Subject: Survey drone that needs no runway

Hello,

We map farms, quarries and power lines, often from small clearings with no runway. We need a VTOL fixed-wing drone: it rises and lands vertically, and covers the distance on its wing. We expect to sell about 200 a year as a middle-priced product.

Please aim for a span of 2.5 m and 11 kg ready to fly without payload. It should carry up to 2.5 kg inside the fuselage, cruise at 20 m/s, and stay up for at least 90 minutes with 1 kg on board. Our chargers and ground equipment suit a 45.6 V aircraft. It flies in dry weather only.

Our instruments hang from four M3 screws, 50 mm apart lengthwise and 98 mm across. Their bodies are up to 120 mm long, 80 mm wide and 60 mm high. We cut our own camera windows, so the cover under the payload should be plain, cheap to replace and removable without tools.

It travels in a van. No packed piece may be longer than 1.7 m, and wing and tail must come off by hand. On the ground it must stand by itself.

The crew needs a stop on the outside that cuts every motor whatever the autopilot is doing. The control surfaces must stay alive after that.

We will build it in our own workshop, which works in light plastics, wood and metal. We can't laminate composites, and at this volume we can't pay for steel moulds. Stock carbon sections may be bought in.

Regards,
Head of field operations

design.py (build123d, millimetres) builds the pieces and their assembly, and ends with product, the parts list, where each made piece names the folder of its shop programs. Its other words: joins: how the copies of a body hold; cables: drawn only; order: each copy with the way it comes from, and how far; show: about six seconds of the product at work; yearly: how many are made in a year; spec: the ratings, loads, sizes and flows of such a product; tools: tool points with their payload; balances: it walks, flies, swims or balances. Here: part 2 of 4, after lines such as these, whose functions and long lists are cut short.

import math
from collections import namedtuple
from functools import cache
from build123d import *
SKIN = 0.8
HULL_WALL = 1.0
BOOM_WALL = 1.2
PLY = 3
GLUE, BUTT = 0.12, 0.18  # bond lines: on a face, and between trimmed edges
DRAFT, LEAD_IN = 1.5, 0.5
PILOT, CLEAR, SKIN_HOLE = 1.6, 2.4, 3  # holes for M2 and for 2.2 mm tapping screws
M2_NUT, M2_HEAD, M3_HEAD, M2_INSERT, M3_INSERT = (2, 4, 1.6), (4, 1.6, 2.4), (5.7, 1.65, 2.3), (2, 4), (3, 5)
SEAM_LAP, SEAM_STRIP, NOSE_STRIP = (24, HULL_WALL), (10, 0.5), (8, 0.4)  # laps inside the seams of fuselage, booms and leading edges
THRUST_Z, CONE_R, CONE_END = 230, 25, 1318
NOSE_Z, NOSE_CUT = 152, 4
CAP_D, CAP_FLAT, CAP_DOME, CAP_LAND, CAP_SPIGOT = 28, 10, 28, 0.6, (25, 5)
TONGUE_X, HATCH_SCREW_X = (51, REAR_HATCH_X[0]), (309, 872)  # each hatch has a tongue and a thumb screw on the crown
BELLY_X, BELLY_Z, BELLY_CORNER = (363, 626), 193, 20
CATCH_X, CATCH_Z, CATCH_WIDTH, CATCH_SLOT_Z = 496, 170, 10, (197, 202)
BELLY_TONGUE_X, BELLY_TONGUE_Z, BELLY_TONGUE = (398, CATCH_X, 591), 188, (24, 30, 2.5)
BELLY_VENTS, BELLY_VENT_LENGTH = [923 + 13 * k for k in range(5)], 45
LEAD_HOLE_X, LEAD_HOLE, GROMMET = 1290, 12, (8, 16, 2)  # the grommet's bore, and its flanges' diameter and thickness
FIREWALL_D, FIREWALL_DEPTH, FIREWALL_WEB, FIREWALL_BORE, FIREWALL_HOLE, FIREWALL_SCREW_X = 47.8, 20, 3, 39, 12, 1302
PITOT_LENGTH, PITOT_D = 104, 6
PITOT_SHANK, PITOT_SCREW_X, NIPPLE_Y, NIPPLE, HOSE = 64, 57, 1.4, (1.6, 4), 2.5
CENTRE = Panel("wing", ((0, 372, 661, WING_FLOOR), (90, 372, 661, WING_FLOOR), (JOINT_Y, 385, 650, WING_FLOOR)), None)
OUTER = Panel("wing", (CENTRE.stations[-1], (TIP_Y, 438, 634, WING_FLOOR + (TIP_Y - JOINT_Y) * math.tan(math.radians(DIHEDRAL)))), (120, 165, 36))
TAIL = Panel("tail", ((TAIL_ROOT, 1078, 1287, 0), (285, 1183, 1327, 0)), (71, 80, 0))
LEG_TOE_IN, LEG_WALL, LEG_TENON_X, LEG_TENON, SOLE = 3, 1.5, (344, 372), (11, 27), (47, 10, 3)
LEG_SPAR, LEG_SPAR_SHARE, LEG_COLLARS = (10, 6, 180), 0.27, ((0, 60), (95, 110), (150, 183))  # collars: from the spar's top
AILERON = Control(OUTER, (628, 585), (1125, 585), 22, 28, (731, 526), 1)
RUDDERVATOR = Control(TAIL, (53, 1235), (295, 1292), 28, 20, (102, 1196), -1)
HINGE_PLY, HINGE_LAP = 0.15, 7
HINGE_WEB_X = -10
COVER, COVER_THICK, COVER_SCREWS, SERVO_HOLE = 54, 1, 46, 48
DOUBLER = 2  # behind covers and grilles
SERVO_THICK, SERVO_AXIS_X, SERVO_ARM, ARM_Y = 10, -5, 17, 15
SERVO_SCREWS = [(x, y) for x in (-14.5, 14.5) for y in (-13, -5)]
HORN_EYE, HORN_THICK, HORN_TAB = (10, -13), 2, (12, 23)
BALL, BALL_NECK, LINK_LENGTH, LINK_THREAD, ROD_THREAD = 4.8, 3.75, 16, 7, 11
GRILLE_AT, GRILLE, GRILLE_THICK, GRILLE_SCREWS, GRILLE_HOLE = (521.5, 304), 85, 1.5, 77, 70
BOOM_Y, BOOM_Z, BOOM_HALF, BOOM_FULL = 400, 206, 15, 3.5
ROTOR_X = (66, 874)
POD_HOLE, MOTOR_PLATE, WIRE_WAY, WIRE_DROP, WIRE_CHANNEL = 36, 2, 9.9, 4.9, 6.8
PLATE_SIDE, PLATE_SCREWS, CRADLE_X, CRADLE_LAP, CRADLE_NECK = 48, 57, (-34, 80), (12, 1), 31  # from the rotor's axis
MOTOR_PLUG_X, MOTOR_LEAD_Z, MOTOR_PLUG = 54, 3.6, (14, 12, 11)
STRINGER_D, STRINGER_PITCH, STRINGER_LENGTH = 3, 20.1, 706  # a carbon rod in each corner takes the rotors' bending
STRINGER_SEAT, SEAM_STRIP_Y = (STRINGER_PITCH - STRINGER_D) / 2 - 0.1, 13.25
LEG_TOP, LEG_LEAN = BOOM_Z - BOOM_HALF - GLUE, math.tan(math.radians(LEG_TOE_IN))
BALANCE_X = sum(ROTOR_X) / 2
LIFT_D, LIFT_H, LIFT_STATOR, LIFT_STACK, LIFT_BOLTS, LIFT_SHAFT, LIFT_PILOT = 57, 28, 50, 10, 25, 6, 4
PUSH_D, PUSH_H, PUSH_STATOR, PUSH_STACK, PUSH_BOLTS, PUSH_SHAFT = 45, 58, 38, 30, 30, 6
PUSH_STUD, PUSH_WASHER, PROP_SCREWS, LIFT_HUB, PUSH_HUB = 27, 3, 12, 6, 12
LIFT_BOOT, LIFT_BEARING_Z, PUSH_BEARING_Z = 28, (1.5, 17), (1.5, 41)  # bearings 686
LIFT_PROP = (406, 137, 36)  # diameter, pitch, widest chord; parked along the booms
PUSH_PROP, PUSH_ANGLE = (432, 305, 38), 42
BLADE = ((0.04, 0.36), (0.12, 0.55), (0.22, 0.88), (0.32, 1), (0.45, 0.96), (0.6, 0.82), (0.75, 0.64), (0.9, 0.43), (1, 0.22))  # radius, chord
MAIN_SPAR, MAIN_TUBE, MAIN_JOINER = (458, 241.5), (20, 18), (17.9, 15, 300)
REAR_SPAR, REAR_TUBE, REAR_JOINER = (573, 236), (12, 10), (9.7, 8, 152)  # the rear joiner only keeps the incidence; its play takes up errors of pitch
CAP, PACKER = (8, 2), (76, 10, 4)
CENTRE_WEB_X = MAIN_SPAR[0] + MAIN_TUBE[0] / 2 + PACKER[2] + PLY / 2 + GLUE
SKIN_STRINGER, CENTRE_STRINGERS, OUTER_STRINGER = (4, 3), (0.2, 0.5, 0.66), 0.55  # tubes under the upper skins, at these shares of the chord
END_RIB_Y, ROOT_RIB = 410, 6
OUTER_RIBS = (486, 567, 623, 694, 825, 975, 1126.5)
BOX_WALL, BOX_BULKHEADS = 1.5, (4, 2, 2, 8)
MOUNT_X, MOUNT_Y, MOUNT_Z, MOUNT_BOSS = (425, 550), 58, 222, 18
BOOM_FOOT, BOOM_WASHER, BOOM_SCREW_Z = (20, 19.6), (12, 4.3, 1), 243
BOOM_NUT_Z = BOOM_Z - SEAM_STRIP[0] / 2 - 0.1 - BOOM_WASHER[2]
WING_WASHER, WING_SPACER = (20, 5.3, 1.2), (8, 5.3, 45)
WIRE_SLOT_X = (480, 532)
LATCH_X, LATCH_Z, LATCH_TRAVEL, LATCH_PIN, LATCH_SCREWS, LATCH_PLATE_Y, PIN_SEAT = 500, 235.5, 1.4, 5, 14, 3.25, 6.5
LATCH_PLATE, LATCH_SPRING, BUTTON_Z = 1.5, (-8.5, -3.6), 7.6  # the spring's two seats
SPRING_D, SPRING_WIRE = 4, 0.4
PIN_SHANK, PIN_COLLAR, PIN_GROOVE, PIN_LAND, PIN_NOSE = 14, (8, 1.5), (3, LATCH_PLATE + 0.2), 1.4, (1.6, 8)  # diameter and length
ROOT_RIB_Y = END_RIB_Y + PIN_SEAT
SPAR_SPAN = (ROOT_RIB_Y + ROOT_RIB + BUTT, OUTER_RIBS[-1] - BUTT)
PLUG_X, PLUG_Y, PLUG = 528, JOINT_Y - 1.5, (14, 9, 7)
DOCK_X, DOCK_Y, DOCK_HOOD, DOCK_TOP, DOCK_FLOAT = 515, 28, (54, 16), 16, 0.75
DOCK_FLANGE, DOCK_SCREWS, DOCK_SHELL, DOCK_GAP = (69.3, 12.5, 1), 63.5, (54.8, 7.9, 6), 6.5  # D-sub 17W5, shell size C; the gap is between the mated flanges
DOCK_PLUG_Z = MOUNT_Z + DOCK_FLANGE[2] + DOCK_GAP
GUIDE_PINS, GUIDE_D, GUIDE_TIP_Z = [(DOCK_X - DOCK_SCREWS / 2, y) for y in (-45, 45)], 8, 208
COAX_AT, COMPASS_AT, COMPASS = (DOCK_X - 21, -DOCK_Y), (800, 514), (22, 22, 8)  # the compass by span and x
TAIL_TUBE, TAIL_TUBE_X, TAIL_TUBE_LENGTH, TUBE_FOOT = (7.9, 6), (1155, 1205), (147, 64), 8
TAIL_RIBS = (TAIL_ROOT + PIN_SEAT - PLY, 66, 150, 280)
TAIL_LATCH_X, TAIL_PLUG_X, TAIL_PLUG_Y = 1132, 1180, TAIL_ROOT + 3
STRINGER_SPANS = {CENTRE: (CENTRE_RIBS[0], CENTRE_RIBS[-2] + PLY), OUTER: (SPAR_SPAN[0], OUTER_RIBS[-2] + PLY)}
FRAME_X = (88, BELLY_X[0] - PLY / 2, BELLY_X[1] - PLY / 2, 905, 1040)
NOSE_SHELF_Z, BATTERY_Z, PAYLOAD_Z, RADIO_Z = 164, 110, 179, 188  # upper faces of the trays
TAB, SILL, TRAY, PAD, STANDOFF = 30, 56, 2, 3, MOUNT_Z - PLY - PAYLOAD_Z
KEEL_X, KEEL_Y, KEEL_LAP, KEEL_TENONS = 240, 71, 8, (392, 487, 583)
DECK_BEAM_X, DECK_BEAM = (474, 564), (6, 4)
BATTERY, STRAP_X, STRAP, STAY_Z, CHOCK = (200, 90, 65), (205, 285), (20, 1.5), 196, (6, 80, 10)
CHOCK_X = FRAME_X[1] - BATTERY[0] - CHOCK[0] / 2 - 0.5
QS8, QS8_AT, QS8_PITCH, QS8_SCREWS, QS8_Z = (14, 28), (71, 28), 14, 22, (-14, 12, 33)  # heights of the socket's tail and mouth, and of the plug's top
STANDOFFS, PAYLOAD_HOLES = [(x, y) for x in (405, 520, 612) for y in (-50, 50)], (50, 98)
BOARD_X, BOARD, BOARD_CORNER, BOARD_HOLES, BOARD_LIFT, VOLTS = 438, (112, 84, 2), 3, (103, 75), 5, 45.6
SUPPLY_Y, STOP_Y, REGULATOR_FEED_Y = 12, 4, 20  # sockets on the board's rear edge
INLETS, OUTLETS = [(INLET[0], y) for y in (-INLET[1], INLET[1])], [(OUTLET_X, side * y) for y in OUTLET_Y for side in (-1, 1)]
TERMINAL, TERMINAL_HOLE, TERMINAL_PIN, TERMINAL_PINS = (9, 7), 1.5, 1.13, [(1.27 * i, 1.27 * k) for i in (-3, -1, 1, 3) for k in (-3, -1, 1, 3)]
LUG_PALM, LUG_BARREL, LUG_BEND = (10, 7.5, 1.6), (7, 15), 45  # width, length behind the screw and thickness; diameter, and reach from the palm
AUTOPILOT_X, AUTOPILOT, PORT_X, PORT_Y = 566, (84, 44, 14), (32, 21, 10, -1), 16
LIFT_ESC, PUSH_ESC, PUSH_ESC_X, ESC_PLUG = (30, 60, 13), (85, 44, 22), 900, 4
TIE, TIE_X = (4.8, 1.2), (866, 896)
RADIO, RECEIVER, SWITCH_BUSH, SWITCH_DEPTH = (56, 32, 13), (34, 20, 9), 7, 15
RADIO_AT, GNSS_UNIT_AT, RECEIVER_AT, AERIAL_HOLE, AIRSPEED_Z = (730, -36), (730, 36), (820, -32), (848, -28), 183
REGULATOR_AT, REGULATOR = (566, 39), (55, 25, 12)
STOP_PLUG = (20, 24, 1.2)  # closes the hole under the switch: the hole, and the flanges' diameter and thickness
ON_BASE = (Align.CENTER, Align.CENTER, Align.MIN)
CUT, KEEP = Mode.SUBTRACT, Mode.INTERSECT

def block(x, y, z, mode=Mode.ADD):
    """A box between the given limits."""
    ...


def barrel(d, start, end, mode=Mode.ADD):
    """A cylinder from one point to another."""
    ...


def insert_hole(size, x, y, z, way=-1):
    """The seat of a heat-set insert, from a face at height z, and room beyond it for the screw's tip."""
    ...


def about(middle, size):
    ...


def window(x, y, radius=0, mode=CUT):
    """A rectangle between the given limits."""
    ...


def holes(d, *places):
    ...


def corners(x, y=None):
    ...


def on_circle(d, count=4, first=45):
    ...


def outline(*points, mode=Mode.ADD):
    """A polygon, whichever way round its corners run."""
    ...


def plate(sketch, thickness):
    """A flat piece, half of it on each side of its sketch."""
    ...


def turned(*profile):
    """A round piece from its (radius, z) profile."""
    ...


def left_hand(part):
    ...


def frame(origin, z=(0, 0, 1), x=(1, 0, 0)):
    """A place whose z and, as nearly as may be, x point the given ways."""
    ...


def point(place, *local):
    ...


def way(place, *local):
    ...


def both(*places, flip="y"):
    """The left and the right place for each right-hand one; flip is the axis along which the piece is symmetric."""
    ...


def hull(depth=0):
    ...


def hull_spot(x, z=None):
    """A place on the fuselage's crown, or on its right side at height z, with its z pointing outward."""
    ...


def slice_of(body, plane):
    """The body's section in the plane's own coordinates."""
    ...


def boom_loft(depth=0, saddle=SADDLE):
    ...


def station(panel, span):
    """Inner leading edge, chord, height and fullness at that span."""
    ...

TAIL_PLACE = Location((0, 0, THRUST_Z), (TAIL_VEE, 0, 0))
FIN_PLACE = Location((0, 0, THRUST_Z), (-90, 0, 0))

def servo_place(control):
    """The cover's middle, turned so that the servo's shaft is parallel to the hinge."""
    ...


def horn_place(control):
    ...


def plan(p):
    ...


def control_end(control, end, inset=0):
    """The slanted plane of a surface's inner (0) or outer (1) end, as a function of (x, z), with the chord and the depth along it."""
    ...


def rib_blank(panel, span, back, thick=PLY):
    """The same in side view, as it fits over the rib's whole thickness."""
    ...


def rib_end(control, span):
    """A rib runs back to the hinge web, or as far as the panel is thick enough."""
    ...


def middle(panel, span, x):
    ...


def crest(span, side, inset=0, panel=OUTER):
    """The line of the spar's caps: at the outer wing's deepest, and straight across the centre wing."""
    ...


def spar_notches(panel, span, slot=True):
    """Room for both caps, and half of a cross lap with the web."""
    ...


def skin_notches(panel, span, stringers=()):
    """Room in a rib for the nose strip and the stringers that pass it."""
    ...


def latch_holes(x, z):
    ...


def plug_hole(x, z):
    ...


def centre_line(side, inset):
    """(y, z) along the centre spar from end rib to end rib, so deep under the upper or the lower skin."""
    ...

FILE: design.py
def centre_cap(side):
    with BuildSketch() as strip:
        outline(*centre_line(side, GLUE), *centre_line(side, GLUE + CAP[1])[::-1])
    return plate(strip, CAP[0])


def make_centre_upper_cap():
    """A straight strip, which the web bows by 3 mm."""
    return centre_cap(1)


def make_centre_lower_cap():
    return centre_cap(-1)


def make_spar_packer():
    """Ties the main tube to the centre web between two ribs."""
    with BuildSketch() as flat:
        Rectangle(*PACKER[:2])
    return plate(flat, PACKER[2])


def make_root_rib():
    with BuildSketch() as rib:
        add(rib_blank(OUTER, ROOT_RIB_Y, rib_end(AILERON, ROOT_RIB_Y), ROOT_RIB))
        holes(MAIN_JOINER[0] + 0.2, MAIN_SPAR)
        holes(REAR_JOINER[0] + 0.2, REAR_SPAR)
        holes(LATCH_PIN + 0.1, (LATCH_X, LATCH_Z))
        plug_hole(PLUG_X, LATCH_Z)
    return plate(rib, ROOT_RIB)


@cache
def make_right_joiner_box():
    """The main joiner is bonded into its sleeve from end to end; its back is bonded to the spar's web, and its bulkheads to the caps and skins."""
    (x, z), (start, end), bore = MAIN_SPAR, (ROOT_RIB_Y + ROOT_RIB + 0.1, OUTER_RIBS[1] - 0.1), MAIN_JOINER[0] + 0.2
    back = Plane(spar_web_place()).offset(-PLY / 2 - 0.1)
    with BuildPart() as box:
        with BuildSketch(back):
            web_outline((start + 1, end - 1), 0.4)
        extrude(amount=-BOX_WALL)
        for k, thick in enumerate(BOX_BULKHEADS):
            span = start + (end - start - thick) * k / (len(BOX_BULKHEADS) - 1)
            with BuildSketch(Plane.XZ.offset(-span)):
                add(rib_blank(OUTER, span, PLUG_X, thick))
                window((0, x - bore / 2 - 4), (0, 300))
                spar_notches(OUTER, span + thick / 2, slot=False)
            extrude(amount=-thick)
        split(bisect_by=back, keep=Keep.BOTTOM)
        barrel(bore + 2 * BOX_WALL, (x, start, z), (x, end, z))
        barrel(bore, (x, start, z), (x, end, z), CUT)
    return box.part


def make_left_joiner_box():
    return left_hand(make_right_joiner_box())


def wing_rib(span):
    """The first one starts behind the spar, as the joiner box lies in front."""
    (lead, _, floor, _), web = station(OUTER, span), crest(span + PLY, 1).X
    with BuildSketch() as rib:
        add(rib_blank(OUTER, span, rib_end(AILERON, span)))
        if span < SPAR_SPAN[1]:
            spar_notches(OUTER, span + PLY / 2, slot=span > OUTER_RIBS[0])
            skin_notches(OUTER, span, [OUTER_STRINGER])
        if span < OUTER_RIBS[-1]:
            window((web + 12, PLUG_X + 6), (floor + 4.5, floor + 15.5), 5)
        if span == OUTER_RIBS[0]:
            holes(REAR_JOINER[0] + 0.2, REAR_SPAR)
            window((0, web + PLY / 2 + 0.05), (0, 300))
        else:
            window((lead + 26, web - 12), about(middle(OUTER, span, lead + 32)[1], 11), 5)
    return plate(rib, PLY)


def make_wing_rib_a():
    return wing_rib(OUTER_RIBS[0])


def make_wing_rib_b():
    return wing_rib(OUTER_RIBS[1])


def make_wing_rib_c():
    return wing_rib(OUTER_RIBS[2])


def make_wing_rib_d():
    return wing_rib(OUTER_RIBS[3])


def make_wing_rib_e():
    return wing_rib(OUTER_RIBS[4])


def make_wing_rib_f():
    return wing_rib(OUTER_RIBS[5])


def make_tip_rib():
    return wing_rib(OUTER_RIBS[6])


def spar_web_place():
    a, b = (crest(s, -1) for s in SPAR_SPAN)
    return frame((a.X, a.Y, 0), (b.Y - a.Y, a.X - b.X, 0), (b.X - a.X, b.Y - a.Y, 0))


def spar_cap_place(side):
    a, b = (crest(s, side, GLUE + CAP[1] / 2) for s in SPAR_SPAN)
    return frame(a, b - a)


def web_point(span, side, gap=0.05):
    return plan(point(spar_web_place().inverse(), *crest(span, side, GLUE + CAP[1] + gap)))


def web_outline(spans, gap=0.05):
    outline(*(web_point(s, -1, gap) for s in spans), *(web_point(s, 1, gap) for s in spans[::-1]))


def make_spar_web():
    with BuildSketch() as web:
        web_outline(SPAR_SPAN)
        for span in OUTER_RIBS[1:-1]:
            (x, low), (_, high) = (web_point(span + PLY / 2, side) for side in (-1, 1))
            window(about(x, PLY + 0.3), ((low + high) / 2 - 0.05, 300))
    return plate(web, PLY)


def hinge_web(control):
    with BuildSketch() as web:
        (a, _, low), (b, _, high) = control_end(control, 0), control_end(control, 1)
        x0, x1, floor, x = a(0, 0).Y - 1, b(0, 0).Y + 1, SKIN + GLUE, HINGE_WEB_X + PLY / 2
        outline((x0, floor), (x1, floor), (x1, high(x) - floor - 0.02), (x0, low(x) - floor - 0.02))
    return plate(web, PLY)


def make_aileron_web():
    return hinge_web(AILERON)


def make_ruddervator_web():
    return hinge_web(RUDDERVATOR)


def tail_rib(span):
    with BuildSketch() as rib:
        add(rib_blank(TAIL, span, rib_end(RUDDERVATOR, span) - 14 * (span == TAIL_RIBS[0])))
        for x, length in zip(TAIL_TUBE_X, TAIL_TUBE_LENGTH):
            if span < TUBE_FOOT + length:
                holes(TAIL_TUBE[0] + 0.2, (x, 0))
        if span == TAIL_RIBS[0]:
            latch_holes(TAIL_LATCH_X, 0)
            plug_hole(TAIL_PLUG_X, 0)
        elif span == TAIL_RIBS[1]:
            holes(7, (TAIL_PLUG_X + 6, 0))
        skin_notches(TAIL, span)
    return plate(rib, PLY)


def make_tail_root_rib():
    return tail_rib(TAIL_RIBS[0])


def make_tail_rib_a():
    return tail_rib(TAIL_RIBS[1])


def make_tail_rib_b():
    return tail_rib(TAIL_RIBS[2])


def make_tail_tip_rib():
    return tail_rib(TAIL_RIBS[3])


def doubler(opening, screws):
    """A frame on the inside of a skin, z = 0. Its inserts go in from behind, so that the screws draw them against a shoulder."""
    with BuildPart() as rim:
        with BuildSketch():
            RectangleRounded(screws + 8, screws + 8, 4)
            add(opening.sketch, mode=CUT)
        extrude(amount=DOUBLER)
        for x, y in corners(screws):
            barrel(6.5, (x, y, 0), (x, y, DOUBLER + M2_INSERT[1]))
            insert_hole(M2_INSERT, x, y, DOUBLER + M2_INSERT[1])
    return rim.part


def make_servo_doubler():
    with BuildSketch() as opening:
        Circle(SERVO_HOLE / 2)
    return doubler(opening, COVER_SCREWS)


def make_grille_doubler():
    with BuildSketch() as opening:
        RectangleRounded(GRILLE_HOLE, GRILLE_HOLE, 5)
    return doubler(opening, GRILLE_SCREWS)


def make_horn_pad():
    with BuildSketch() as flat:
        window((HINGE_LAP + 1, HORN_TAB[1] + 4), (-9, 9), 2, Mode.ADD)
        window((HORN_TAB[0] - 0.1, HORN_TAB[1] + 0.1), about(0, HORN_THICK + 0.2))
    return plate(flat, HORN_THICK)


def hardpoint(span, rear):
    """A block on a spar tube, whose foot goes through the lower skin: with an insert over the fuselage, with a slot for a screw's washer over a boom."""
    x, (tube_x, tube_z), d = MOUNT_X[rear], (MAIN_SPAR, REAR_SPAR)[rear], (MAIN_TUBE, REAR_TUBE)[rear][0]
    half = BOOM_FOOT[1] / 2 if span == BOOM_Y else 7
    with BuildPart() as hard:
        with BuildSketch(Plane.XZ):
            add(rib_blank(CENTRE, span, 628, half))
            window((x - BOOM_FOOT[0] / 2, tube_x + d / 2 + PACKER[2]), (0, 300), mode=KEEP)
            holes(d + 0.2, (tube_x, tube_z))
            if not rear:
                spar_notches(CENTRE, span + half, slot=False)
            if not rear and span == MOUNT_Y:
                holes(12, (x + 14, tube_z - 1))
        extrude(amount=half, both=True)
        with BuildSketch(Plane((x, 0, MOUNT_Z))):
            if span == BOOM_Y:
                RectangleRounded(*BOOM_FOOT, 2)
            else:
                Circle(MOUNT_BOSS / 2)
        extrude(amount=8)
        chamfer(hard.edges().group_by(Axis.Z)[0], 0.3)
        if span == BOOM_Y:
            barrel(4.5, (x, 0, MOUNT_Z), (x, 0, 260), CUT)
            barrel(7.8, (x, 0, BOOM_SCREW_Z), (x, 0, 260), CUT)
            block((0, x + BOOM_WASHER[0] / 2 + 0.1), about(0, BOOM_WASHER[0] + 0.4), (BOOM_SCREW_Z - BOOM_WASHER[2], BOOM_SCREW_Z + 0.5), CUT)
        else:
            barrel(6, (x, 0, MOUNT_Z), (x, 0, MOUNT_Z + 13), CUT)
    return hard.part


def make_front_wing_hardpoint():
    return hardpoint(MOUNT_Y, 0)


def make_rear_wing_hardpoint():
    return hardpoint(MOUNT_Y, 1)


def make_front_boom_hardpoint():
    return hardpoint(BOOM_Y, 0)


def make_rear_boom_hardpoint():
    return hardpoint(BOOM_Y, 1)


def make_dock_carrier():
    """Two ribs from the centre web to the rear tube, and two bars that back the plugs' flanges. Its pins find the wing deck before the plugs meet their sockets."""
    seat, front, rib_y = DOCK_PLUG_Z + DOCK_FLANGE[2], CENTRE_WEB_X + PLY / 2 + 0.1, DOCK_Y - DOCK_HOOD[1] / 2 - 3
    with BuildPart() as carrier:
        with BuildSketch(*(Plane.XZ.offset(y) for y in (-rib_y, rib_y))):
            add(rib_blank(CENTRE, 0, 628))
            window((front, REAR_SPAR[0] + REAR_TUBE[0] / 2 + 4), (0, 300), mode=KEEP)
            window(about(DOCK_X, 48), (seat + 1, seat + 17), 7)
            holes(REAR_TUBE[0] + 0.2, REAR_SPAR)
            spar_notches(CENTRE, 0, slot=False)
        extrude(amount=1.25, both=True)
        block((front, front + 1.2), (-rib_y, rib_y), (seat, seat + 22))
        for x, reach in zip(about(DOCK_X, DOCK_SCREWS), (GUIDE_PINS[1][1], DOCK_Y)):
            block(about(x, GUIDE_D + 0.6), about(0, 2 * reach + 9), (seat, seat + 6))
            for y in (-DOCK_Y, DOCK_Y):
                insert_hole(M3_INSERT, x, y, seat, 1)
        with Locations(*GUIDE_PINS):
            add(turned((0, GUIDE_TIP_Z), (1.5, GUIDE_TIP_Z), (GUIDE_D / 2, GUIDE_TIP_Z + 6), (GUIDE_D / 2, seat), (0, seat)))
    return carrier.part


def make_pylon_core():
    """A deck that closes the boom under the wing, boxed from the leg's socket to the front screw. Both screws go right through, to lock nuts in pockets.
    The motors' leads are laid into an open channel in its side before the boom is closed, and slide in it."""
    (front, back), wide, floor = (LEG_TENON_X[0] - 6, MOUNT_X[1] + 80), (-20, 20), BOOM_Z - BOOM_HALF + BOOM_WALL + BUTT
    with BuildPart() as core:
        block((LEG_TENON_X[1], back), wide, (MOUNT_Z - 1.5, MOUNT_Z))
        block((WIRE_SLOT_X[0] + 8, WIRE_SLOT_X[1] - 8), (-10.5, 10.5), (180, 230), CUT)
        block(MOUNT_X, about(0, 1.5), (floor, MOUNT_Z))
        for x in ((front, MOUNT_X[0] + BOOM_FOOT[0] / 2), about(MOUNT_X[1], BOOM_FOOT[0]), (back - 2, back)):
            block(x, wide, (180, MOUNT_Z))
        add(boom_loft(BOOM_WALL + GLUE), mode=KEEP)
        block((LEG_TENON_X[0] - 0.1, LEG_TENON_X[1] + 0.1), about(0, LEG_TENON[0] + 0.2), (180, LEG_TOP + LEG_TENON[1] + 0.3), CUT)
        block((LEG_TENON_X[1] + 6, MOUNT_X[0] - BOOM_FOOT[0] / 2), about(0, 8), (180, MOUNT_Z - 4), CUT)
        for side in (-1, 1):
            for y, z in ((STRINGER_SEAT, (180, BOOM_Z - STRINGER_SEAT)), (WIRE_CHANNEL, about(BOOM_Z, SEAM_STRIP[0] + 0.2)),
                         (STRINGER_SEAT, about(BOOM_Z + STRINGER_PITCH / 2, STRINGER_D + 0.2))):
                block((front, back), sorted((side * y, side * wide[1])), z, CUT)
        for x in MOUNT_X:
            barrel(4.5, (x, 0, MOUNT_Z), (x, 0, 180), CUT)
            block(about(x, BOOM_WASHER[0] + 0.3), wide, (BOOM_NUT_Z - 0.5, BOOM_NUT_Z + BOOM_WASHER[2]), CUT)
            with BuildSketch(Plane((x, 0, BOOM_NUT_Z))):
                RegularPolygon(3.6, 6, major_radius=False)
            extrude(amount=-20, mode=CUT)
    return core.part


def make_motor_cradle():
    """A ring under the motor plate, a band that laps the pod's seam, and a neck in whose corners the stringers are bonded and in which the motor's plug lies.
    z = 0 is the boom's axis."""
    pod = boom_loft(BOOM_WALL + GLUE).moved(Pos(-ROTOR_X[0], 0, -BOOM_Z))
    seat, wide, screws, end = -MOTOR_PLATE / 2, (-40, 40), on_circle(PLATE_SCREWS), CRADLE_X[1]
    rods, shelf = (BALANCE_X - ROTOR_X[0] - STRINGER_LENGTH / 2 - 1, end), MOTOR_LEAD_Z - MOTOR_PLUG[2] / 2
    with BuildPart() as cradle:
        with BuildSketch():
            window(CRADLE_X, wide, mode=Mode.ADD)
            add(slice_of(boom_loft(BOOM_WALL + GLUE + CRADLE_LAP[1]), Plane((ROTOR_X[0], 0, BOOM_Z + CRADLE_LAP[0] / 2))), mode=CUT)
        extrude(amount=CRADLE_LAP[0] / 2, both=True)
        with BuildSketch(Plane.XY.offset(seat)):
            Circle(PLATE_SCREWS / 2 + 1.2)
            for x, _ in screws[:2]:
                window(about(x, 2), wide, mode=Mode.ADD)
            window((0, CRADLE_NECK + 1), about(0, STRINGER_PITCH), mode=Mode.ADD)
            holes(PLATE_SCREWS - 2.4, (0, 0))
            with Locations(*screws):
                Circle(4)
        extrude(amount=-BOOM_HALF)
        block((CRADLE_NECK, CRADLE_NECK + 1.5), wide, wide)
        block((CRADLE_NECK, end), about(0, 2 * STRINGER_SEAT), wide)
        for z in about(0, STRINGER_SEAT + WIRE_CHANNEL):
            block(rods, wide, about(z, STRINGER_SEAT - WIRE_CHANNEL))
        block((CRADLE_NECK + 1.5, end), about(0, 2 * WIRE_CHANNEL), wide, CUT)
        block((0, end), about(0, 2 * WIRE_CHANNEL), (seat, wide[1]), CUT)
        block((CRADLE_NECK, end), about(0, 2 * STRINGER_SEAT), (shelf - 1, shelf))
        add(pod, mode=KEEP)
        for x, y in screws:
            insert_hole(M3_INSERT, x, y, seat)
    return cradle.part


def make_motor_plate():
    with BuildSketch() as flat:
        RectangleRounded(PLATE_SIDE, PLATE_SIDE, 4)
        holes(11, (0, 0))
        holes(3.4, *on_circle(LIFT_BOLTS), *on_circle(PLATE_SCREWS))
        holes(11, *on_circle(30, 4, 0))
    return plate(flat, MOTOR_PLATE)


# Panel latch. The origin is on the pin's axis at the back of the rib; the pin comes in along y, the button is up

def make_latch_housing():
    with BuildPart() as housing:
        block((-12.2, 12.2), (0, 11), (LATCH_SPRING[0] - 1, 6))
        chamfer(housing.edges().filter_by(Axis.Y), 1)
        block((-10.7, 10.7), about(LATCH_PLATE_Y, LATCH_PLATE + 0.4), (LATCH_SPRING[1] - LATCH_TRAVEL, 6), CUT)
        barrel(4.5, (0, LATCH_PLATE_Y, LATCH_SPRING[0]), (0, LATCH_PLATE_Y, 6), CUT)
        barrel(LATCH_PIN + 0.3, (0, 0, 0), (0, 11, 0), CUT)
        for x in about(0, LATCH_SCREWS):
            barrel(CLEAR, (x, 0, 1), (x, LATCH_PLATE_Y, 1), CUT)
            barrel(PILOT + 0.1, (x, 0, 1), (x, 11, 1), CUT)
    return housing.part


def make_latch_plate():
    """Its eye's lower edge stands in the pin's groove; the slots round the housing's screws keep it in."""
    with BuildSketch() as flat:
        window((-10.5, 10.5), (LATCH_SPRING[1], 6), 1, Mode.ADD)
        window((-1, 1), (LATCH_SPRING[1] - 1.5, 0), mode=Mode.ADD)
        window((-1.5, 1.5), (0, BUTTON_Z + 3), mode=Mode.ADD)
        holes(LATCH_PIN + 0.9, (0, LATCH_TRAVEL))
        with Locations(*((x, 1.15 + LATCH_TRAVEL / 2) for x in about(0, LATCH_SCREWS))):
            SlotOverall(2.5 + LATCH_TRAVEL, CLEAR + 0.1, rotation=90, mode=CUT)
    return plate(flat, LATCH_PLATE)


def latch_button(height):
    with BuildPart() as button:
        Cylinder(3, height, align=ON_BASE)
        fillet(button.edges().sort_by(Axis.Z)[-1], 1)
        block((-1.6, 1.6), about(0, LATCH_PLATE + 0.2), (0, 3), CUT)
    return button.part


def make_wing_latch_button():
    return latch_button(16)


def make_tail_latch_button():
    return latch_button(6.5)


def make_latch_spring():
    return tube(SPRING_D, SPRING_D - 2 * SPRING_WIRE, LATCH_SPRING[1] - LATCH_SPRING[0])


def make_latch_pin():
    """z = 0 is the seat of the collar; below it is the shank that is bonded in."""
    r, collar, neck, (near, far) = LATCH_PIN / 2, PIN_COLLAR[0] / 2, PIN_GROOVE[0] / 2, about(PIN_SEAT + LATCH_PLATE_Y, PIN_GROOVE[1])
    return turned((0, -PIN_SHANK), (r - LEAD_IN, -PIN_SHANK), (r, LEAD_IN - PIN_SHANK), (r, 0), (collar, 0), (collar, PIN_COLLAR[1]), (r, PIN_COLLAR[1]),
                  (r, near), (neck, near), (neck, far), (r, far), (r, far + PIN_LAND), (PIN_NOSE[0] / 2, far + PIN_NOSE[1]), (0, far + PIN_NOSE[1]))


# Fuselage structure

def lining():
    return hull(HULL_WALL + GLUE)


def frame_blank(x):
    return slice_of(lining(), Plane.YZ.offset(x if x < 400 else x + PLY))


def lap_flat(x, side):
    """A flat on a frame's keel (-1) or crown (1), under which the seam's lap passes."""
    heights = [hull(HULL_WALL + GLUE + SEAM_LAP[1]).find_intersection_points(Axis((a, SEAM_LAP[0] / 2, NOSE_Z + 200 * side), (0, 0, -side)))[0][0].Z for a in (x, x + PLY)]
    window((-50, 50), (min(heights) - 0.2, 300) if side > 0 else (0, max(heights) + 0.2))


def tab_slot(top, width=TAB):
    window(about(0, width + 0.2), (top - PLY - 0.1, top + 0.1))


def keel_slots(top, heel):
    """Open from below; outside them the frame reaches down to the heel."""
    for y in (-KEEL_Y, KEEL_Y):
        window(about(y, PLY + 0.2), (0, top + 0.1))
        window(sorted((y, 2 * y)), (0, heel))


def tray_blank(z, x):
    add(slice_of(lining(), Plane.XY.offset(z)))
    window(x, (-100, 100), mode=KEEP)


def tab(x, width=TAB):
    window((x, x + PLY), about(0, width), mode=Mode.ADD)


def make_nose_frame():
    with BuildSketch() as flat:
        add(frame_blank(FRAME_X[0]))
        window((-100, 100), (AIRSPEED_Z + 11, 300))
        for side in (-1, 1):
            window(sorted((side * 12, side * 100)), (NOSE_SHELF_Z + 8, 300), 5)
        window((-51, 51), (BATTERY_Z + 11, NOSE_SHELF_Z - 10), 14)
        tab_slot(BATTERY_Z)
        tab_slot(NOSE_SHELF_Z)
        lap_flat(FRAME_X[0], -1)
    return plate(flat, PLY)


def make_main_frame():
    """The batteries' rear stop, round whose middle the upper pack is strapped, and the front seat of the belly panel."""
    with BuildSketch() as flat:
        add(frame_blank(FRAME_X[1]))
        window((-48, 48), (232, 268), 17)
        window((-37, 37), (122, STAY_Z - STRAP[0] / 2), 14)
        for side in (-1, 1):
            window(sorted((side * (BATTERY[1] / 2 + STRAP[1]), side * 64)), (135, 214), 7)
        keel_slots(MOUNT_Z - PLY, 138)
        tab_slot(BATTERY_Z)
        tab_slot(MOUNT_Z)
    return plate(flat, PLY)


def make_bay_frame():
    with BuildSketch() as flat:
        add(frame_blank(FRAME_X[2]))
        window((-100, 100), (MOUNT_Z - PLY, 300))
        window((-54, 54), (112, RADIO_Z - 12), 28)
        window((-50, 50), (RADIO_Z + 6, MOUNT_Z - 8), 5)
        keel_slots(MOUNT_Z - PLY - KEEL_LAP, 168)
        tab_slot(RADIO_Z)
    return plate(flat, PLY)


def make_rear_frame():
    with BuildSketch() as flat:
        add(frame_blank(FRAME_X[3]))
        window((-27, 27), (RADIO_Z - PLY, 242), 4)
        window((-24, 24), (155, RADIO_Z - 10), 10)
    return plate(flat, PLY)


def make_tail_frame():
    with BuildSketch() as flat:
        add(frame_blank(FRAME_X[4]))
        window((-23, 23), (RADIO_Z + 7, 250), 20)
        tab_slot(RADIO_Z, 20)
        for side in (-1, 1):
            lap_flat(FRAME_X[4], side)
    return plate(flat, PLY)


def make_nose_shelf():
    """Both battery sockets drop into one window, ready wired. The tube under it guides the pitot's hoses and shank to the clamp screw."""
    (x, y), top, front = QS8_AT, NOSE_SHELF_Z, QS8_AT[0] - QS8[0] / 2 - 0.3
    screws, mouth = [(a, b) for a in about(x, QS8_SCREWS) for b in (-y, y)], NOSE_CUT + CAP_SPIGOT[1] + 0.5
    with BuildPart() as shelf:
        block((PITOT_SCREW_X - 5, FRAME_X[0]), (-70, 70), (top - 2, top))
        for rib, depth in ((front, 14), (FRAME_X[0], 9)):
            block((rib - 2, rib), (-70, 70), (top - depth, top))
        add(lining(), mode=KEEP)
        block((FRAME_X[0], FRAME_X[0] + PLY), about(0, TAB), (top - PLY, top))
        block((front, 2 * x - front), about(0, 2 * y + QS8[1] + 0.6), (0, top), CUT)
        block((x, FRAME_X[0] - 5), (-10, 10), (0, top), CUT)
        barrel(PITOT_D + 3, (mouth, 0, NOSE_Z), (front, 0, NOSE_Z))
        block((PITOT_SCREW_X - 5, front), (-4, 4), (NOSE_Z, top))
        barrel(PITOT_D + 0.3, (mouth, 0, NOSE_Z), (front, 0, NOSE_Z), CUT)
        chamfer(shelf.edges().group_by(Axis.X)[0].sort_by(SortBy.RADIUS)[0], LEAD_IN)
        insert_hole(M3_INSERT, PITOT_SCREW_X, 0, top)
        for a, b in screws:
            barrel(6.5, (a, b, top), (a, b, top - 6))
            insert_hole(M2_INSERT, a, b, top)
    return shelf.part


def make_battery_chock():
    """The lower pack's front stop, tenoned into the tray."""
    with BuildSketch() as flat:
        window(about(0, CHOCK[1]), (0, CHOCK[2]), mode=Mode.ADD)
        fillet(flat.vertices().group_by(Axis.Y)[-1], 4)
        window(about(0, 2 * TAB), (-PLY, 0), mode=Mode.ADD)
    return plate(flat, CHOCK[0])


def make_battery_tray():
    with BuildSketch() as flat:
        tray_blank(BATTERY_Z - PLY, (FRAME_X[0] + PLY, FRAME_X[1]))
        tab(FRAME_X[0])
        tab(FRAME_X[1])
        for x in STRAP_X:
            for y in about(0, BATTERY[1] + STRAP[1]):
                window(about(x, STRAP[0] + 4), about(y, 4), 1.5)
        for x in (122, 245, 328):
            window(about(x, 40), (-28, 28), 10)
        window(about(CHOCK_X, CHOCK[0] + 0.2), about(0, 2 * TAB + 0.2))
    return plate(flat, PLY)


def make_wing_deck():
    """With the wing off, a driver reaches the power board's terminals through its front window."""
    with BuildSketch() as flat:
        tray_blank(MOUNT_Z, (FRAME_X[1] + PLY, FRAME_X[2] + 14))
        tab(FRAME_X[1])
        holes(6, *((x, y) for x in MOUNT_X for y in (-MOUNT_Y, MOUNT_Y)))
        holes(3.4, *STANDOFFS)
        holes(GUIDE_D + 0.4, *GUIDE_PINS)
        window((378, DECK_BEAM_X[0] - 6), (-43, 43), 10)
        window((DECK_BEAM_X[1] + 8, 614), (-42, 42), 10)
        for y in (-DOCK_Y, DOCK_Y):
            window(about(DOCK_X, DOCK_HOOD[0] + 2 * DOCK_FLOAT), about(y, DOCK_HOOD[1] + 2 * DOCK_FLOAT), 1)
            holes(3.2, *((x, y) for x in about(DOCK_X, DOCK_SCREWS)))
        for x, y in ((x, y) for x in KEEL_TENONS for y in (-KEEL_Y, KEEL_Y)):
            window(about(x, TAB + 0.2), about(y, PLY + 0.2))
    return plate(flat, PLY)


def make_keel_beam():
    """Carries the bending of nose and tail across the belly opening; fingers reach the wing screws through its two big windows."""
    top = MOUNT_Z - PLY
    with BuildSketch() as flat:
        add(slice_of(lining(), Plane.XZ.offset(-KEEL_Y - PLY / 2)))
        window((0, KEEL_X), (0, 300))
        window((FRAME_X[1] - 0.1, 700), (top, 300))
        window(about(FRAME_X[2] + PLY / 2, PLY + 0.2), (top - KEEL_LAP, top))
        for x in KEEL_TENONS:
            window(about(x, TAB), (top, MOUNT_Z), mode=Mode.ADD)
        for x in MOUNT_X:
            window(about(x, 60), (146, BELLY_Z + 2), 16)
        window((KEEL_X + 14, FRAME_X[1] - 20), (146, top - 10), 16)
        window(about(sum(MOUNT_X) / 2, 28), (146, BELLY_Z - 14), 13)
        window(about(CATCH_X, TAB + 0.2), about(BELLY_Z, PLY + 0.2))
    return plate(flat, PLY)


def make_bay_sill():
    """Holds the shell's edge under the catch, and seats the belly panel's upper edge."""
    with BuildSketch() as flat:
        tray_blank(BELLY_Z - PLY / 2, about(CATCH_X, SILL))
        window(FRAME_X[1:3], (KEEL_Y + PLY / 2, 100), mode=KEEP)
        window(about(CATCH_X, TAB), about(KEEL_Y, PLY), mode=Mode.ADD)
        window(about(CATCH_X, BELLY_TONGUE[0] + 2), (KEEL_Y + 10, 100))
    return plate(flat, PLY)


def make_radio_tray():
    with BuildSketch() as flat:
        tray_blank(RADIO_Z - PLY, (FRAME_X[2] + PLY, FRAME_X[3]))
        window(FRAME_X[2:4], about(0, 2 * KEEL_Y - PLY - 0.2), mode=KEEP)
        window(FRAME_X[3:], about(0, PUSH_ESC[1]), mode=Mode.ADD)
        tab(FRAME_X[2])
        tab(FRAME_X[4], 20)
        window((640, 690), (-52, 52), 14)
        window((FRAME_X[3] + 10, BELLY_VENTS[-1] + 30), (-13, 13), 6)
        for x, y in ((x, y) for x in TIE_X for y in about(0, PUSH_ESC[1] + 3)):
            window(about(x, TIE[0] + 2), about(y, 3))
        holes(24, (780, 22), (780, -22))
        window((805, 850), (-8, 36), 12)
        holes(12, AERIAL_HOLE)
    return plate(flat, PLY)

def make_payload_tray():
    """Power board and autopilot stand on it; the payload hangs from its four holes, and its ears steady the wing screws' spacers."""
    ears = [(x, y) for x in MOUNT_X for y in (-MOUNT_Y, MOUNT_Y)]
    with BuildSketch() as flat:
        window((BOARD_X - BOARD[0] / 2 - 2, STANDOFFS[-1][0] + 7), about(0, 2 * STANDOFFS[-1][1] + 11), 6, Mode.ADD)
        with Locations(*ears):
            Circle(WING_SPACER[0])
        fillet(flat.vertices().filter_by(lambda v: abs(v.Y) < MOUNT_Y - 1 and any(abs(v.X - x) < 10 for x in MOUNT_X)), 3)
        holes(WING_SPACER[0] + 0.5, *ears)
        holes(3.4, *STANDOFFS, *((BOARD_X + x, y) for x, y in corners(*BOARD_HOLES)), *((BALANCE_X + x, y) for x, y in corners(*PAYLOAD_HOLES)))
        window(about(BOARD_X, 88), (-34, 34), 10)
        window((496, 520), (-32, 32), 8)
        window(about(AUTOPILOT_X, AUTOPILOT[0] - 30), about(0, AUTOPILOT[1] - 22), 4)
    return plate(flat, TRAY)


def make_autopilot_pad():
    with BuildSketch() as flat:
        RectangleRounded(AUTOPILOT[0] - 4, AUTOPILOT[1] - 4, 4)
        RectangleRounded(AUTOPILOT[0] - 30, AUTOPILOT[1] - 22, 4, mode=CUT)
    return plate(flat, PAD)


def make_power_board():
    with BuildPart() as board:
        with BuildSketch():
            RectangleRounded(*BOARD[:2], BOARD_CORNER)
            holes(3.2, *corners(*BOARD_HOLES))
            holes(TERMINAL_HOLE, *((x + u, y + v) for x, y in INLETS + OUTLETS for u, v in TERMINAL_PINS))
        extrude(amount=BOARD[2])
    return board.part


def hatch_tongue(x):
    with BuildPart() as tongue:
        block((-7, 16), (-9, 9), (-4, 3))
        add(lining().moved(hull_spot(x).inverse()), mode=KEEP)
    return tongue.part


def hatch_lug(x):
    with BuildPart() as lug:
        block((-6, 30), (-10, 10), (-4.5, 3))
        block((-6, 6), (-6, 6), (-7.5, 3))
        add(lining().moved(hull_spot(x).inverse()), mode=KEEP)
        barrel(4, (0, 0, -8), (0, 0, 0), CUT)
    return lug.part


def make_front_hatch_tongue():
    return hatch_tongue(TONGUE_X[0])


def make_rear_hatch_tongue():
    return hatch_tongue(TONGUE_X[1])


def make_front_hatch_lug():
    return hatch_lug(HATCH_SCREW_X[0])


def make_rear_hatch_lug():
    return hatch_lug(HATCH_SCREW_X[1])


def make_tail_yoke():
    """Three-armed socket for the tubes of both tail panels and of the fin, bonded into the cone."""
    ends = (TAIL_LATCH_X - 7, TAIL_TUBE_X[1] + 9)
    with BuildPart() as yoke:
        barrel(15, (ends[0], 0, THRUST_Z), (ends[1], 0, THRUST_Z))
        for arm, start, rail in (*((p, ends[0], 24) for p in both(TAIL_PLACE, flip="z")), (FIN_PLACE, TAIL_TUBE_X[0] - 9, 29)):
            with Locations(arm):
                block((start, ends[1]), (rail, 50), (-6.5, 6.5))
                for x in TAIL_TUBE_X:
                    block(about(x, 12), (4, 50), (-5.8, 5.8))
                if arm is not FIN_PLACE:
                    block(about(TAIL_LATCH_X, 9), (4, 50), (-4.5, 4.5))
        add(lining(), mode=KEEP)
        for arm in (*both(TAIL_PLACE, flip="z"), FIN_PLACE):
            for x in TAIL_TUBE_X:
                barrel(TAIL_TUBE[0] + 0.2, point(arm, x, TUBE_FOOT - 0.3, 0), point(arm, x, 50, 0), CUT)
            if arm is not FIN_PLACE:
                barrel(LATCH_PIN + 0.2, point(arm, TAIL_LATCH_X, 20, 0), point(arm, TAIL_LATCH_X, 50, 0), CUT)
                barrel(6, point(arm, TAIL_PLUG_X, 20, 0), point(arm, TAIL_PLUG_X, 50, 0), CUT)
    return yoke.part


def make_firewall():
    """A cup in the end of the tail cone; z = 0 is the motor's seat."""
    r, bore, hole = FIREWALL_D / 2, FIREWALL_BORE / 2, FIREWALL_HOLE / 2
    with BuildPart() as cup:
        add(turned((hole, 0), (r, 0), (r, LEAD_IN - FIREWALL_DEPTH), (r - LEAD_IN, -FIREWALL_DEPTH), (bore, -FIREWALL_DEPTH), (bore, -FIREWALL_WEB), (hole, -FIREWALL_WEB)))
        for x, y in on_circle(PUSH_BOLTS):
            barrel(4.5, (x, y, 0), (x, y, -FIREWALL_WEB), CUT)
        for x, y in on_circle(2 * CONE_R):
            barrel(3, (x / 2, y / 2, FIREWALL_SCREW_X - CONE_END), (x, y, FIREWALL_SCREW_X - CONE_END), CUT)
    return cup.part


# Linkages

def link_ends(control):
    """The middles of the balls on the servo's arm and on the horn, with z pointing away from their studs."""
    out, turn = control.link_side * (HORN_THICK / 2 + BALL_NECK), Rot(-90 * control.link_side, 0, 0)
    return (servo_place(control) * Pos(SERVO_AXIS_X, ARM_Y + out, SERVO_THICK / 2 - SERVO_ARM) * turn,
            horn_place(control) * Pos(HORN_EYE[0], out, HORN_EYE[1]) * turn)


def link_places(control):
    a, b = link_ends(control)
    return [frame(p.position, way(p, 0, 0, 1), q.position - p.position) for p, q in ((a, b), (b, a))]


def rod_length(control):
    a, b = link_ends(control)
    return round((b.position - a.position).length - 2 * (LINK_LENGTH - LINK_THREAD))


def rod_place(control):
    a, b = (p.position for p in link_ends(control))
    return frame((a + b) / 2, b - a, (0, 0, 1)) * Pos(0, 0, -rod_length(control) / 2)


def pushrod(control):
    with BuildPart() as rod:
        Cylinder(1, rod_length(control), align=ON_BASE)
        chamfer(rod.edges().filter_by(GeomType.CIRCLE), 0.2)
    return rod.part


def make_aileron_pushrod():
    return pushrod(AILERON)


def make_ruddervator_pushrod():
    return pushrod(RUDDERVATOR)


def make_ball_link():
    with BuildPart() as link:
        Cylinder(3.8, 3.2)
        barrel(4, (3, 0, 0), (LINK_LENGTH, 0, 0))
        Sphere(BALL / 2 + 0.03, mode=CUT)
        barrel(2, (LINK_LENGTH - LINK_THREAD - 2, 0, 0), (LINK_LENGTH, 0, 0), CUT)
    return link.part


def make_ball_stud():
    with BuildPart() as stud:
        add(turned((0, 0), (1.3, 0), (1.3, 0.9 - BALL_NECK), (2.4, 0.5 - BALL_NECK), (2.4, -BALL_NECK), (1, -BALL_NECK), (1, -BALL_NECK - 4.5), (0, -BALL_NECK - 4.5)))
        Sphere(BALL / 2)
        block((-3, 3), (-3, 3), (2, 3), CUT)
    return stud.part


def make_servo_case():
    """It lies flat, its middle plane at z = 0, its shaft along y."""
    with BuildPart() as case:
        with BuildSketch():
            window((-12, 12), (-18, 11), 1, Mode.ADD)
            window((-17, 17), (-15.5, -2.5), 1.5, Mode.ADD)
            holes(2, *SERVO_SCREWS)
        extrude(amount=SERVO_THICK / 2, both=True)
        barrel(9, (SERVO_AXIS_X, 11, 0), (SERVO_AXIS_X, 12.5, 0))
        barrel(5.06, (SERVO_AXIS_X, 2, 0), (SERVO_AXIS_X, 12.5, 0), CUT)
        barrel(8.4, (SERVO_AXIS_X, 5.95, 0), (SERVO_AXIS_X, 8.05, 0), CUT)
    return case.part


def make_servo_arm():
    """Output gear, splined shaft and arm, about the shaft."""
    with BuildPart() as arm:
        with BuildSketch(Plane.XZ.offset(-ARM_Y)):
            outline((-3.4, 0), (3.4, 0), (2.4, -SERVO_ARM), (-2.4, -SERVO_ARM))
            Circle(3.6)
            with Locations((0, -SERVO_ARM)):
                Circle(2.6)
                Circle(1, mode=CUT)
        extrude(amount=HORN_THICK / 2, both=True)
        barrel(5, (0, 2.2, 0), (0, ARM_Y, 0))
        barrel(8, (0, 6, 0), (0, 8, 0))
    return arm.part


def stator(d, stack, bore, z):
    """Twelve wound teeth on a ring, from z upward."""
    with BuildPart() as wound:
        with BuildSketch(Plane.XY.offset(z)):
            Circle(d / 2)
            with PolarLocations(d / 2, 12, 15):
                Rectangle(d - bore - 5, 1.4, mode=CUT)
            Circle(bore / 2, mode=CUT)
        extrude(amount=stack)
        with Locations((0, 0, z + stack / 2)), PolarLocations(d * 0.375, 12):
            Box(d * 0.17, d * 0.1, stack + 4)
    return wound.part


def magnets(d, stack, z):
    """Fourteen poles, 0.3 clear of a stator of that diameter."""
    with Locations((0, 0, z + stack / 2)), PolarLocations(d / 2 + 1.4, 14):
        Box(2.2, d * 0.17, stack)


def make_lift_motor_base():
    with BuildPart() as base:
        with BuildSketch():
            Circle(24.5)
            holes(15, *on_circle(49, 3, 90))
            window((0, LIFT_BOOT), (-4.5, 4.5), mode=Mode.ADD)
            holes(3, *on_circle(LIFT_BOLTS))
        extrude(amount=4.5)
        Cylinder(9, LIFT_BEARING_Z[1] + 5, align=ON_BASE)
        add(turned((0, 0), (6.5, 0), (6.5, LIFT_BEARING_Z[0] + 5), (5.5, LIFT_BEARING_Z[0] + 5), (5.5, LIFT_BEARING_Z[1]), (6.5, LIFT_BEARING_Z[1]), (6.5, LIFT_H), (0, LIFT_H)), mode=CUT)
    return base.part


def make_lift_motor_stator():
    return stator(LIFT_STATOR, LIFT_STACK, 18, 9)


def make_lift_motor_bearing():
    return tube(13, LIFT_SHAFT, 5)


def make_lift_motor_bell():
    r, shaft, pilot, clip, top = LIFT_D / 2, LIFT_SHAFT / 2 - 0.02, LIFT_PILOT / 2 - 0.02, LIFT_BEARING_Z[0] - 0.05, LIFT_BEARING_Z[1] + 5.05
    with BuildPart() as bell:
        add(turned((0, 0.4), (4, 0.4), (4, clip), (shaft, clip), (shaft, top), (4, top), (4, top + 0.5), (10, top + 0.5), (11, 24.2), (r - 1.2, 23), (r - 1.2, 5.5), (r, 5.5),
                   (r, 24), (r - 1.5, 25), (10, 26), (10, LIFT_H), (pilot, LIFT_H), (pilot, LIFT_H + 4.5), (pilot - 0.5, LIFT_H + 5), (0, LIFT_H + 5)))
        magnets(LIFT_STATOR, LIFT_STACK, 9)
        for x, y in on_circle(37, 6, 30):
            barrel(12, (x, y, 22), (x, y, LIFT_H), CUT)
        for x in about(0, PROP_SCREWS):
            barrel(3, (0, x, 22), (0, x, LIFT_H), CUT)
    return bell.part


def make_pusher_motor_base():
    with BuildPart() as base:
        near, far = PUSH_BEARING_Z[0] + 5, PUSH_BEARING_Z[1]
        add(turned((6.5, 0), (PUSH_D / 2 - 1, 0), (PUSH_D / 2, 1), (PUSH_D / 2, 12), (PUSH_D / 2 - 2, 12), (PUSH_D / 2 - 2, 5.5), (8.5, 5.5), (8.5, far + 5), (6.5, far + 5),
                   (6.5, far), (5.5, far), (5.5, near), (6.5, near)))
        for x, y in on_circle(PUSH_BOLTS):
            barrel(4, (x, y, 0), (x, y, 6), CUT)
        with Locations((0, 0, 8.3)), PolarLocations(PUSH_D / 2, 6):
            Box(8, 11, 5, mode=CUT)
    return base.part


def make_pusher_motor_stator():
    return stator(PUSH_STATOR, PUSH_STACK, 17, 11)


def make_pusher_motor_bearing():
    return tube(13, PUSH_SHAFT, 5)


def make_pusher_motor_bell():
    r, shaft, clip, top, end = PUSH_D / 2, PUSH_SHAFT / 2, PUSH_BEARING_Z[0] - 0.05, PUSH_BEARING_Z[1] + 5.05, PUSH_H + PUSH_STUD
    with BuildPart() as bell:
        add(turned((0, 0.4), (4, 0.4), (4, clip), (shaft - 0.02, clip), (shaft - 0.02, top), (4.2, top), (4.2, 50), (r - 5, 50), (r - 1.2, 44), (r - 1.2, 12.6), (r, 12.6),
                   (r, 44), (r - 1, 49), (r - 4, 53), (11, 53), (11, PUSH_H), (shaft, PUSH_H), (shaft, end - 0.6), (shaft - 0.6, end), (0, end)))
        magnets(PUSH_STATOR, PUSH_STACK - 2, 13)
        for x, y in on_circle(29, 6, 30):
            barrel(5, (x, y, 48), (x, y, 54), CUT)
    return bell.part


def propeller(size, hub, rise, hand, thrust):
    """Two twisted blades along x on a hub that stands on z = 0. hand 1 is a right-hand helix; thrust is the way along z that it pulls."""
    d, pitch, widest = size
    sections = []
    for share, width in BLADE:
        r, chord = share * d / 2, width * widest
        angle = math.atan(pitch / (2 * math.pi * r)) * min(share / 0.25, 1)
        thick, camber = 0.9 + 3.6 * (1 - share) ** 2.5, 0.03 * chord * thrust * min(share / 0.25, 1)
        on = Plane((r, 0, hub / 2 + rise * min(max(share - 0.04, 0) / 0.2, 1)), (0, math.cos(angle), hand * math.sin(angle)), (1, 0, 0))
        turns = [k * math.pi / 8 for k in range(9)]
        sides = [[(chord / 2 * math.cos(t), side * thick / 2 * math.sin(t) * (1 + 0.35 * hand * thrust * math.cos(t)) + camber * math.sin(t) ** 2) for t in turns] for side in (1, -1)]
        sections.append(Wire([Edge.make_spline([on.from_local_coords(p) for p in side], parameters=turns) for side in sides]))
    blade = Solid.make_loft(sections)
    with BuildPart() as prop:
        Cylinder(12, hub, align=ON_BASE, rotation=(0, 0, 90))
        with PolarLocations(0, 2):
            add(blade)
    return prop.part


def lift_propeller(hand):
    with BuildPart() as prop:
        add(propeller(LIFT_PROP, LIFT_HUB, 5.5, hand, 1))
        for y, d in ((0, LIFT_PILOT), *((y, 3.2) for y in about(0, PROP_SCREWS))):
            barrel(d, (0, y, 0), (0, y, 10), CUT)
    return prop.part


def make_lift_propeller_ccw():
    return lift_propeller(1)


def make_lift_propeller_cw():
    return lift_propeller(-1)


def make_pusher_propeller():
    with BuildPart() as prop:
        add(propeller(PUSH_PROP, PUSH_HUB, 0, 1, -1))
        barrel(PUSH_SHAFT + 0.05, (0, 0, 0), (0, 0, PUSH_HUB), CUT)
    return prop.part


def make_propeller_washer():
    return turned((3.1, 0), (10, 0), (10, 1), (6, PUSH_WASHER), (3.1, PUSH_WASHER))


def tube(d, bore, length, lead_in=0):
    with BuildPart() as pipe:
        Cylinder(d / 2, length, align=ON_BASE)
        if lead_in:
            chamfer(pipe.edges().filter_by(GeomType.CIRCLE), lead_in)
        Cylinder(bore / 2, length, align=ON_BASE, mode=CUT)
    return pipe.part


def bar(*size):
    with BuildPart() as stock:
        Box(*size, align=ON_BASE)
    return stock.part


def make_spar_cap():
    return bar(*CAP, SPAR_SPAN[1] - SPAR_SPAN[0])


def make_leg_spar():
    return bar(*LEG_SPAR)


def make_seam_strip():
    return bar(*SEAM_STRIP, ROTOR_X[1] - ROTOR_X[0] - 2 * (CRADLE_X[1] + GLUE))


def skin_stringer(panel):
    return tube(*SKIN_STRINGER, round(STRINGER_SPANS[panel][1] - STRINGER_SPANS[panel][0]))


def make_deck_beam():
    """Backs the wing deck from keel beam to keel beam, against the docks' mating force."""
    with BuildSketch() as section:
        Rectangle(DECK_BEAM[0], DECK_BEAM[0])
        Rectangle(DECK_BEAM[1], DECK_BEAM[1], mode=CUT)
    return plate(section, 2 * KEEL_Y - PLY - 0.2)


def make_boom_stringer():
    with BuildPart() as rod:
        Cylinder(STRINGER_D / 2, STRINGER_LENGTH)
    return rod.part


def case(size, radius, sockets=()):
    """A unit's housing on z = 0, with a mated, keyed plug at each of the given places."""
    with BuildPart() as unit:
        Box(*size, align=ON_BASE)
        fillet(unit.edges().filter_by(Axis.Z), radius)
        chamfer(unit.edges().group_by(Axis.Z)[-1], min(radius / 2, 1))
        for at, plug in sockets:
            with Locations(at):
                Box(*plug)
    return unit.part


def make_battery():
    with BuildPart() as pack:
        Box(*BATTERY, align=ON_BASE)
        fillet(pack.edges().filter_by(Axis.X), 4)
    return pack.part


def band(width, height, size, radius):
    """A closed strap, square to x, round a bundle that stands on z = 0."""
    with BuildPart() as loop:
        with BuildSketch(Plane.YZ) as section:
            window(about(0, width + 2 * size[1]), (-size[1], height + size[1]), mode=Mode.ADD)
            fillet(section.vertices().group_by(Axis.Y)[-1], radius + size[1])
            fillet(section.vertices().group_by(Axis.Y)[0], size[1])
            with BuildSketch(mode=CUT) as inside:
                window(about(0, width), (0, height), mode=Mode.ADD)
                fillet(inside.vertices().group_by(Axis.Y)[-1], radius)
        extrude(amount=size[0] / 2, both=True)
        block(about(0, size[0] + 3), about(0, 8), (height + 0.5, height + size[1] + 2.5))
    return loop.part


def make_battery_strap():
    return band(BATTERY[1], 2 * BATTERY[2] + PLY, STRAP, 4)


def make_battery_stay():
    return band(BATTERY[1] + 2 * STRAP[1], BATTERY[0] + PLY, STRAP, 1)


def make_cable_tie():
    return band(PUSH_ESC[1], PUSH_ESC[2] + PLY, TIE, 0.5)


def make_terminal():
    with BuildPart() as cube:
        Box(TERMINAL[0], TERMINAL[0], TERMINAL[1], align=ON_BASE)
        with Locations(*TERMINAL_PINS):
            Box(TERMINAL_PIN, TERMINAL_PIN, 2 * BOARD[2] + 2)  # the corners bite into the holes' plating
        barrel(5, (0, 0, 1), (0, 0, TERMINAL[1]), CUT)
    return cube.part


def lug_mouth(bend, size):
    """Where the wire leaves a lug with that size of barrel, along x."""
    return Location((LUG_PALM[1], 0, 0), (0, -bend, 0)) * Pos(size[1], 0, size[0] / 2 + 0.2)


def cable_lug(bend, size=LUG_BARREL):
    (width, length, thick), (d, reach) = LUG_PALM, size
    with BuildPart() as lug:
        with BuildSketch():
            Circle(width / 2)
            window((0, length), about(0, width), mode=Mode.ADD)
            holes(5.3, (0, 0))
        extrude(amount=thick)
        with Locations(Location((length, 0, 0), (0, -bend, 0))):
            block((0, 6), about(0, d), (0, thick))
        barrel(d, point(lug_mouth(bend, size), 4 - reach, 0, 0), lug_mouth(bend, size).position)
    return lug.part


def make_grommet():
    bore, rim, groove, flange = GROMMET[0] / 2, GROMMET[1] / 2, LEAD_HOLE / 2, GROMMET[2]
    with BuildPart() as grommet:
        add(turned((bore, flange), (rim, flange), (rim, 0), (groove, 0), (groove, -HULL_WALL), (rim, -HULL_WALL), (rim, -HULL_WALL - flange), (bore, -HULL_WALL - flange)))
        fillet(grommet.edges().filter_by(GeomType.CIRCLE).group_by(SortBy.RADIUS)[-1], 0.4 * flange)
    return grommet.part


def make_stop_plug():
    """z = 0 is the outer face of the wing's lower skin, z points into the wing."""
    hole, rim, flange = STOP_PLUG[0] / 2, STOP_PLUG[1] / 2, STOP_PLUG[2]
    return turned((0, -flange), (rim, -flange), (rim, 0), (hole, 0), (hole, SKIN), (rim, SKIN), (rim, SKIN + flange), (0, SKIN + flange))


def make_lift_controller():
    with BuildPart() as unit:
        add(case(LIFT_ESC, 2, [((0, y, 8.3), (16, 2 * ESC_PLUG, 7)) for y in about(0, LIFT_ESC[1])]))
        with GridLocations(5, 0, 5, 1):
            Box(2.5, LIFT_ESC[1], 6, mode=CUT)  # cooling fins, toward the grille
    return unit.part


def make_pusher_controller():
    with BuildPart() as unit:
        add(case(PUSH_ESC, 2, [*(((x, 0, 16), (2 * ESC_PLUG, 16, 8)) for x in about(0, PUSH_ESC[0])), ((-PUSH_ESC[0] / 2, 14, 16), (2 * ESC_PLUG, 8, 4))]))
        with GridLocations(0, 5, 1, 6):
            Box(PUSH_ESC[0], 2.5, 10, mode=CUT)  # cooling fins, toward the belly's slots
    return unit.part


def make_autopilot():
    length, width, height = AUTOPILOT
    return case(AUTOPILOT, 4, [*(((x, y, height), (8, 5, 2)) for x in PORT_X for y in (-PORT_Y, PORT_Y)),
                               *(((-length / 2, y, height / 2), (2, 10, 5)) for y in (-SUPPLY_Y, SUPPLY_Y)),
                               ((-10, -width / 2, height / 2), (10, 2, 5))])


def make_servo_regulator():
    return case(REGULATOR, 2, [((-REGULATOR[0] / 2, y, 8), (2, 8, 5)) for y in (-6, 6)])


def make_compass():
    return case(COMPASS, 2, [((0, -COMPASS[1] / 2, 5), (7, 2, 4))])


def make_telemetry_radio():
    return case(RADIO, 2, [((-RADIO[0] / 2, y, 7), (2, 7, 5)) for y in (-6, 8)])


def make_satellite_receiver():
    return case(RADIO, 4, [((x, -8, 7), (2, 7, 5)) for x in about(0, RADIO[0])])


def make_control_receiver():
    return case(RECEIVER, 2, [((-RECEIVER[0] / 2, 0, 5), (2, 8, 4))])


def make_airspeed_sensor():
    return case((18, 18, 12), 1.5, [((0, -9, 5), (7, 2, 4)), *(((-11, y, 9), (5, NIPPLE[0], NIPPLE[0])) for y in (-2, 2))])


def make_arming_switch():
    """z = 0 is the shoulder under its threaded bush."""
    with BuildPart() as switch:
        add(turned((0, -10), (5, -10), (5, 0), (SWITCH_BUSH / 2, 0), (SWITCH_BUSH / 2, 7), (2, 7), (2, 12), (0, 12)))
        for x in (-1.5, 1.5):
            block(about(x, 0.6), (-1, 1), (-SWITCH_DEPTH, -10))
    return switch.part


def keyed(length, width, z):
    """A connector's shell with two corners cut off, so that it goes in one way only."""
    with BuildPart() as shell:
        block(about(0, length), about(0, width), z)
        chamfer(shell.edges().filter_by(Axis.Z).group_by(Axis.X)[0], min(length, width) / 4)
    return shell.part


def make_battery_socket():
    """QS8 panel socket; z = 0 is the underside of its flange."""
    tail, mouth, _ = QS8_Z
    with BuildPart() as socket:
        block(about(0, QS8[0]), about(0, QS8[1]), (tail, mouth))
        fillet(socket.edges().filter_by(Axis.Z), 1.5)
        block(about(0, QS8_SCREWS + 6), (-5, 5), (0, 2))
        add(keyed(QS8[0] - 2, QS8[1] - 2, (-3, mouth)), mode=CUT)
        for x, y in zip(about(0, QS8_SCREWS), about(0, QS8_PITCH)):
            barrel(CLEAR, (x, 0, 0), (x, 0, 2), CUT)
            barrel(8, (0, y, -3), (0, y, mouth - 1))
    return socket.part
